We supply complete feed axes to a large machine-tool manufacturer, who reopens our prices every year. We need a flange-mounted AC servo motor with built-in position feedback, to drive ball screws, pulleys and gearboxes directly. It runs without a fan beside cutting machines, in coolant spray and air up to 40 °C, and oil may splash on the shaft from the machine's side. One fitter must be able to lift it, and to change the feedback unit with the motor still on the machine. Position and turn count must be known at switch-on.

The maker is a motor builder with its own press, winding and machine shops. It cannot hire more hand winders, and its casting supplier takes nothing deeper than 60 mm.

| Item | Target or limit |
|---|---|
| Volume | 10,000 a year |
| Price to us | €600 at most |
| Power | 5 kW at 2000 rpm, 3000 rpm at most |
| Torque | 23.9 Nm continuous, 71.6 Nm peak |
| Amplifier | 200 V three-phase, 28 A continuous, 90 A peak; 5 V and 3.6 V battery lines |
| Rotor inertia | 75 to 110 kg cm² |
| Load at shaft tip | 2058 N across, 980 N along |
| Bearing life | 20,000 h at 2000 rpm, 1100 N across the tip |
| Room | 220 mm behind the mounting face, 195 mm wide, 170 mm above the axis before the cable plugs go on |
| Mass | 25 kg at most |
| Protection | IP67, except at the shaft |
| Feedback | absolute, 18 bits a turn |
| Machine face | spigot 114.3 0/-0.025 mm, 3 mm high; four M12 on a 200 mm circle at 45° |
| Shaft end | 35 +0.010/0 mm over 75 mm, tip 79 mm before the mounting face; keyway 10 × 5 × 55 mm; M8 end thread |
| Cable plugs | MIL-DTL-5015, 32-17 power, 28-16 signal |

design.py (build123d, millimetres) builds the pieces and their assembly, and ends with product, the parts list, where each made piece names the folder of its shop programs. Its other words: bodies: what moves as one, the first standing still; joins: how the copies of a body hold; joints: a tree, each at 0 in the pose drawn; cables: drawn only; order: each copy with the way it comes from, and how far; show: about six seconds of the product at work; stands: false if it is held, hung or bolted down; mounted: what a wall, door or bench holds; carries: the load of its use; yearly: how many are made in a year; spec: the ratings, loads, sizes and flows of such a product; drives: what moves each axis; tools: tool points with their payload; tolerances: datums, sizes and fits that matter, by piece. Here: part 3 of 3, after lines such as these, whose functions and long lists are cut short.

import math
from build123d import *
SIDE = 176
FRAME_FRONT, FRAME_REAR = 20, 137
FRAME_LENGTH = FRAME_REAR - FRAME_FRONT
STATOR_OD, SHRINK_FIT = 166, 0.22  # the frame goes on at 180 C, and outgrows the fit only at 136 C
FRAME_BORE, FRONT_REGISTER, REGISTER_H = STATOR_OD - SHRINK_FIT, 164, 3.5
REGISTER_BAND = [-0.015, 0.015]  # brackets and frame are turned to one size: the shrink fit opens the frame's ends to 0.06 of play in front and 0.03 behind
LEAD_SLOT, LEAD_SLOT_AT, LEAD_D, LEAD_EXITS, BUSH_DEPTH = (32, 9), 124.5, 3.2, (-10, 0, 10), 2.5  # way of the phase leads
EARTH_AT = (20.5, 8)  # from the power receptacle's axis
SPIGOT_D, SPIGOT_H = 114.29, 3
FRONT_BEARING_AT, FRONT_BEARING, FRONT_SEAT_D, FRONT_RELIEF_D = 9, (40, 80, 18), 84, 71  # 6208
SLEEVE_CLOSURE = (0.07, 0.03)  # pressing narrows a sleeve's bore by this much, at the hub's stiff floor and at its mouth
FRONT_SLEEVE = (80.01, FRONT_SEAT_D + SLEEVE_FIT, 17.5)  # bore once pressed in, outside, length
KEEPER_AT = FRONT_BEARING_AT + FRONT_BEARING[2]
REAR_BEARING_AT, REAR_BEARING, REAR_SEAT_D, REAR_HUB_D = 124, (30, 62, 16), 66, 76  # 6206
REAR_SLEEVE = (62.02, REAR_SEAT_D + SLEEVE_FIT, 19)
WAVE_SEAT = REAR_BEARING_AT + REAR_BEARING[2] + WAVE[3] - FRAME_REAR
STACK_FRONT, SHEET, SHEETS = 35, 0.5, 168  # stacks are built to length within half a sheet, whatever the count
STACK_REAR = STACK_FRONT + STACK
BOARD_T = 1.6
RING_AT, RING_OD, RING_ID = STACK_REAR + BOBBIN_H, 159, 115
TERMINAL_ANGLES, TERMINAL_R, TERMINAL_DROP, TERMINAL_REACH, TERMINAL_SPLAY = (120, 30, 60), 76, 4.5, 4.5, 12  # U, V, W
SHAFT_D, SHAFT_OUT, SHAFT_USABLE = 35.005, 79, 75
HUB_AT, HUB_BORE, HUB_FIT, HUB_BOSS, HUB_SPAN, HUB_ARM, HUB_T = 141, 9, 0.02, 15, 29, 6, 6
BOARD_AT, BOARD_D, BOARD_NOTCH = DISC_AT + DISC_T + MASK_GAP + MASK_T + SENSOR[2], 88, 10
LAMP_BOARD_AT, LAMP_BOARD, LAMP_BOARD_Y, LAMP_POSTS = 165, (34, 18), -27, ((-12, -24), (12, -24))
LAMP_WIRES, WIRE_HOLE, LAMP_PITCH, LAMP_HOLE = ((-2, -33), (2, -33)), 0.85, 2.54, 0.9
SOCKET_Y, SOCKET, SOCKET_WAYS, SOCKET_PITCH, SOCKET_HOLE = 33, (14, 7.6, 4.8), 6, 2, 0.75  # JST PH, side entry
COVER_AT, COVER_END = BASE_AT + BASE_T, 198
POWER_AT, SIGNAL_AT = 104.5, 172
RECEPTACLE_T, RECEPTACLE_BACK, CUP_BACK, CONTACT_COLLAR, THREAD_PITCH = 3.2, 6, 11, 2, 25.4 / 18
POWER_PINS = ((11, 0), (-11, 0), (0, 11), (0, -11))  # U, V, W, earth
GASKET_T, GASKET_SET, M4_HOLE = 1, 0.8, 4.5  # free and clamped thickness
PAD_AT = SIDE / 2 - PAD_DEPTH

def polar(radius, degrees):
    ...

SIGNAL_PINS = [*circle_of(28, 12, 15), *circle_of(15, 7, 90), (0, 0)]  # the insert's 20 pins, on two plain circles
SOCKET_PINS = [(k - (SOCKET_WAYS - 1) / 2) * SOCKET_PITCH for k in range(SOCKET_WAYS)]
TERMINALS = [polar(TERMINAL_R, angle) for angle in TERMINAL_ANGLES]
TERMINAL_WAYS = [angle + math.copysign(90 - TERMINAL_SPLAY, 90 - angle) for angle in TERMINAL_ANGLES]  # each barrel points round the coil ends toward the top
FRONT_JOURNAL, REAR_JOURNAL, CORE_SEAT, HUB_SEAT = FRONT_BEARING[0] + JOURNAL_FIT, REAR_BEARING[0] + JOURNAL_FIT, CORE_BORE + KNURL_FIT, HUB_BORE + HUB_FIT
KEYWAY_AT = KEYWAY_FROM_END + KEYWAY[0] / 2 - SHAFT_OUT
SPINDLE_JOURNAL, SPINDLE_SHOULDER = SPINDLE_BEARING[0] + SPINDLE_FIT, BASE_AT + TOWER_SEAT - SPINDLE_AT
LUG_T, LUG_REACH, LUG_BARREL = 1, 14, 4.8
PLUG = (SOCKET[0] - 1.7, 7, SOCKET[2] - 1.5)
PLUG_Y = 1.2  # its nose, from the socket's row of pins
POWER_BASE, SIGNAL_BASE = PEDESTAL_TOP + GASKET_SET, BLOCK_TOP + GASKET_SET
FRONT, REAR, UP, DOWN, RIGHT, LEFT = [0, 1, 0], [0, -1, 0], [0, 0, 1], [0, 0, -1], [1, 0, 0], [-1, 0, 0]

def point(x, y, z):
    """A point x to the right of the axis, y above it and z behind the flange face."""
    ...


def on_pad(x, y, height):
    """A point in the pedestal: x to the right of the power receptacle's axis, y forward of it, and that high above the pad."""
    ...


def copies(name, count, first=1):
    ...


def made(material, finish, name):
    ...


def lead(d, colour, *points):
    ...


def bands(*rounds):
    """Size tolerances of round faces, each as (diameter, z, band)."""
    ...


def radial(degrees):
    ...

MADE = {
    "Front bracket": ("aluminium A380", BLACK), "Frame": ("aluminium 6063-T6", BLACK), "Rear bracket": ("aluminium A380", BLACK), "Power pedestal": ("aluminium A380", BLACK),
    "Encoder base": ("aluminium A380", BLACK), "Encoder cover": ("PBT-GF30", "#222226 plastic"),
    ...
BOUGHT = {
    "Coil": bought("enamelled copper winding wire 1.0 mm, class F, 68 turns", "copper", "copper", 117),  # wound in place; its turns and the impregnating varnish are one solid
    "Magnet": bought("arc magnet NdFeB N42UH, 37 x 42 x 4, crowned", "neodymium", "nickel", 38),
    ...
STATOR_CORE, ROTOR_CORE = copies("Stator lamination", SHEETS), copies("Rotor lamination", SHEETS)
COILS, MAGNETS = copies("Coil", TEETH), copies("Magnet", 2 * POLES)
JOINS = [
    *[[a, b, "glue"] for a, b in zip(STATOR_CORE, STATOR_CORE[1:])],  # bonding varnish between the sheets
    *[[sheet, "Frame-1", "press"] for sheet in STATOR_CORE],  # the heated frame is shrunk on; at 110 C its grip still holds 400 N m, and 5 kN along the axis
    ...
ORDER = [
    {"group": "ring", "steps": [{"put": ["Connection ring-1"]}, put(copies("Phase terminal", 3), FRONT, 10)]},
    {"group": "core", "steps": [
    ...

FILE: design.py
# Supply rails, all from the servo amplifier, which stands in its own cabinet with the fuses, the stop circuit and the overload protection:
# - U, V, W: 200 V three-phase, 24 A rated and 72 A peak (78 A with the magnets at their hottest); power receptacle, three 4 mm2 leads, connection ring, four coils in parallel a phase, in star.
# - Earth: power receptacle, one 4 mm2 lead, ring terminal on its own screw in the frame. Brackets, encoder base and pedestal meet the frame
#   on bare faces, and the power receptacle's screws go into it.
# - 5 V, 0.07 A, with the RS-485 pair and the shield: signal receptacle, harness, encoder board. It alone feeds the optical sensor, the line driver,
#   the thermistor that reports an overheated motor, and by two wires the lamp board's 17 mA.
# - 3.6 V battery, 10 uA at rest: the same harness, behind a diode that stops charging. It feeds only the sleeping controller and two magnetic latches,
#   which wake it at each quarter turn of the turn magnet and so keep the count. There is no brake or fan.
POWER_CUPS = [on_pad(x, y, POWER_BASE - CUP_BACK - PAD_AT) for x, y in POWER_PINS]
SIGNAL_CUPS = [point(x, SIGNAL_BASE - CUP_BACK, SIGNAL_AT - y) for x, y in SIGNAL_PINS[:SOCKET_WAYS]]
# Every lead lies in a bow or loop, long enough to be soldered and sleeved, or plugged, with its receptacle lifted off.
PHASE_BOWS = [[(on_pad(-10, -13, 12), [0.15, 0.9, 0.45]), (on_pad(-1, -1.5, 12.5), [0.95, 0.25, -0.15])],
              [(on_pad(11.5, -9.5, 14), [0.35, 0.95, -0.1]), (on_pad(2.5, 4.5, 11), [-1, 0.1, -0.05])],
              [(on_pad(15, -10.5, 11.5), [0.4, 0.9, 0]), (on_pad(11.5, 5.5, 12), [-0.75, 0.65, -0.1])]]
EARTH_BOW = [(on_pad(-14.5, 4, 3), [-0.65, -0.75, -0.1]), (on_pad(-12, -12.5, 5.5), [0.85, -0.45, 0.35])]
PLUG_TOP, PLUG_AT = SOCKET_Y + PLUG_Y + PLUG[1], BOARD_AT + BOARD_T + SOCKET[2] / 2
LEAD_R, LEAD_BEND, BARREL_AT, UNDERPASS_AT = 78.3, 10, RING_AT - TERMINAL_DROP, STACK_REAR + 2.6
LOOP_CENTRE, LOOP_R, LOOP_PITCH, LOOP_AT, HARNESS_BEND = (2, 15), 11.7, 1.3, 190.5, 3.7


def phase_way(k):
    """From a terminal's barrel round the coil ends and up through the frame's slot; the middle lead passes in front of the right one's terminal."""
    angle, way, out = TERMINAL_ANGLES[k], TERMINAL_WAYS[k], LEAD_EXITS[k]
    hand, mouth = math.copysign(1, 90 - angle), [a + b for a, b in zip(TERMINALS[k], polar(TERMINAL_REACH, way))]
    run = [(angle + 11 * hand, BARREL_AT)] if out else [(angle + 12, BARREL_AT - 1), (angle + 28, UNDERPASS_AT), (angle + 46, UNDERPASS_AT)]
    x = out + hand * LEAD_BEND
    y = math.sqrt((LEAD_R + LEAD_BEND) ** 2 - x ** 2)
    dx, dy = polar(LEAD_BEND, 270 - 45 * hand)
    return [(point(*mouth, BARREL_AT), radial(way)), *[(point(*polar(LEAD_R, a), z), radial(a + 90 * hand)) for a, z in run],
            (point(x + dx, y + dy, (run[-1][1] + 2 * LEAD_SLOT_AT) / 3), radial(90 + 45 * hand)), (point(out, PAD_AT + GASKET_T, LEAD_SLOT_AT), UP)]


def harness_way(k):
    """Back over the socket, round a loop behind the board, and up into the block: 130 and more, so that the plug is mated before the cover goes on."""
    x, (cx, cy), r, cup = SOCKET_PINS[k], LOOP_CENTRE, LOOP_R - k * LOOP_PITCH, SIGNAL_CUPS[k]
    return [(point(x, PLUG_TOP, PLUG_AT), UP), (point(x, PLUG_TOP + HARNESS_BEND, PLUG_AT + HARNESS_BEND), REAR), (point(x, PLUG_TOP, PLUG_AT + 2 * HARNESS_BEND), DOWN),
            (point(cx - r, cy, LOOP_AT), DOWN), (point(cx, cy - r, LOOP_AT), RIGHT), (point(cx + r, cy, LOOP_AT), UP), (point(cx + r, 50, LOOP_AT), UP),
            (point((2 * (cx + r) + cup[0]) / 3, 62, 178), [(cup[0] - cx - r) / 25, 1, 0]), (cup, UP)]


CABLES = [
    *[lead(LEAD_D, colour, *phase_way(k), *PHASE_BOWS[k], (POWER_CUPS[k], UP)) for k, colour in enumerate(("red", "white", "blue"))],
    lead(LEAD_D, "green", (on_pad(EARTH_AT[0] - LUG_REACH, EARTH_AT[1], LUG_BARREL / 2), LEFT), *EARTH_BOW, (POWER_CUPS[3], UP)),
    *[lead(1.2, colour, *harness_way(k)) for k, colour in enumerate(("green", "orange", "white", "blue", "black", "red"))],
    *[lead(0.8, colour, (point(*p, LAMP_BOARD_AT + BOARD_T), REAR), (point(*p, BOARD_AT), REAR)) for p, colour in zip(LAMP_WIRES, ("black", "red"))],
]

# The faces that the machine meets, the journals, the registers that line up the bearings, and the fits that must still grip when the motor is hot
TOLERANCES = {
    "Shaft": bands((SHAFT_D, KEYWAY_AT, [-0.005, 0.005]), (FRONT_JOURNAL, KEEPER_AT - 1, [-0.008, 0.003]), (REAR_JOURNAL, REAR_BEARING_AT + 1, [-0.008, 0.001]), (HUB_SEAT, HUB_AT + 1, "js5")),
    "Encoder spindle": bands((SPINDLE_JOURNAL, SPINDLE_SHOULDER - 1, "js5"), (HUB_SEAT, HUB_T - 1, "js5")),
    "Coupling hub": bands((HUB_BORE, HUB_T / 2, "H6")),
    "Front bracket": bands((SPIGOT_D, -SPIGOT_H / 2, [-0.015, 0.01]), (FRONT_SEAT_D, FRONT_BEARING_AT + 1, "JS6"), (FRONT_REGISTER, FRAME_FRONT + REGISTER_H - 1, REGISTER_BAND)),
    "Rear bracket": bands((REAR_SEAT_D, WAVE_SEAT - 1, "JS6"), (FRAME_BORE, 1 - REGISTER_H, REGISTER_BAND)),
    **{name: bands((outside, length / 2, "js6"), (bore + sum(SLEEVE_CLOSURE) / 2, length / 2, "JS6")) for name, (bore, outside, length) in (("Front sleeve", FRONT_SLEEVE), ("Rear sleeve", REAR_SLEEVE))},
    "Frame": bands((FRAME_BORE, FRAME_LENGTH / 2, REGISTER_BAND), (FRONT_REGISTER, REGISTER_H - 1, REGISTER_BAND)),
    "Stator lamination": bands((STATOR_OD, SHEET / 2, [-0.02, 0.1])),  # blanks grow as their die wears
}

TIP = point(0, 0, -SHAFT_OUT)
product = {
    "name": "AC servo motor 5 kW",
    "yearly": 10000,
    "pieces": {**{name: made(*MADE[name], name) for name in MADE}, **BOUGHT},
    "bodies": {
        "stator": ["Front bracket-1", "Frame-1", "Rear bracket-1"],
        # the encoder's spindle has its own bearings and follows through the Oldham coupling; it counts as part of the rotor
        "rotor": ["Shaft-1", *ROTOR_CORE, *MAGNETS, *copies("Banding", 2), *copies("Balance ring", 2), "Front bearing inner-1", "Rear bearing inner-1", "Circlip-1",
                  *copies("Coupling hub", 2), "Coupling slider-1", "Encoder spindle-1", *copies("Spindle bearing inner", 2), "Bearing spacer-1", "Code disc-1", "Turn magnet-1"],
    },
    "joins": JOINS,
    "joints": [{"name": "shaft", "type": "hinge", "on": "stator", "moves": "rotor", "at": point(0, 0, FRONT_BEARING_AT + FRONT_BEARING[2] / 2), "axis": FRONT}],
    # 1.0 N m/A with warm magnets: 68 turns a phase, 2.1 mWb a pole, winding factor 0.837. Direct drive, 3000 rpm at most.
    "drives": [{"joint": "shaft", "by": ["Coil-1", "Magnet-1"], "rated": 23.9, "peak": 71.6, "speed": 18000, "brake": False}],
    "tools": [{"on": "Shaft-1", "at": TIP, "payload_kg": 210}],
    "carries": [{"on": ["Shaft-1"], "newtons": 2058}],
    "tolerances": TOLERANCES,
    "cables": CABLES,
    "order": ORDER,
    "show": [{"move": {"shaft": 90}, "seconds": 0.8}, {"move": {"shaft": 180}, "seconds": 0.8}, {"move": {"shaft": -90}, "seconds": 1.2},
             {"move": {"shaft": 1080}, "seconds": 2, "steady": True}, {"move": {"shaft": 720}, "seconds": 1.2}],
    "stands": False,
    "mounted": ["Front bracket-1"],
    "spec": {"grams": 22000, "size": [SIDE, COVER_END + SHAFT_OUT, None], "volts": 200, "watts": 5000, "ip": 67, "mates": [["Front bracket-1", "PCD 200"]],
             "loads": [{"on": "Shaft-1", "newtons": 2058, "way": DOWN, "at": TIP}, {"on": "Shaft-1", "newtons": 980, "way": REAR, "at": TIP}, {"joint": "shaft", "newton_metres": 71.6}]},
}
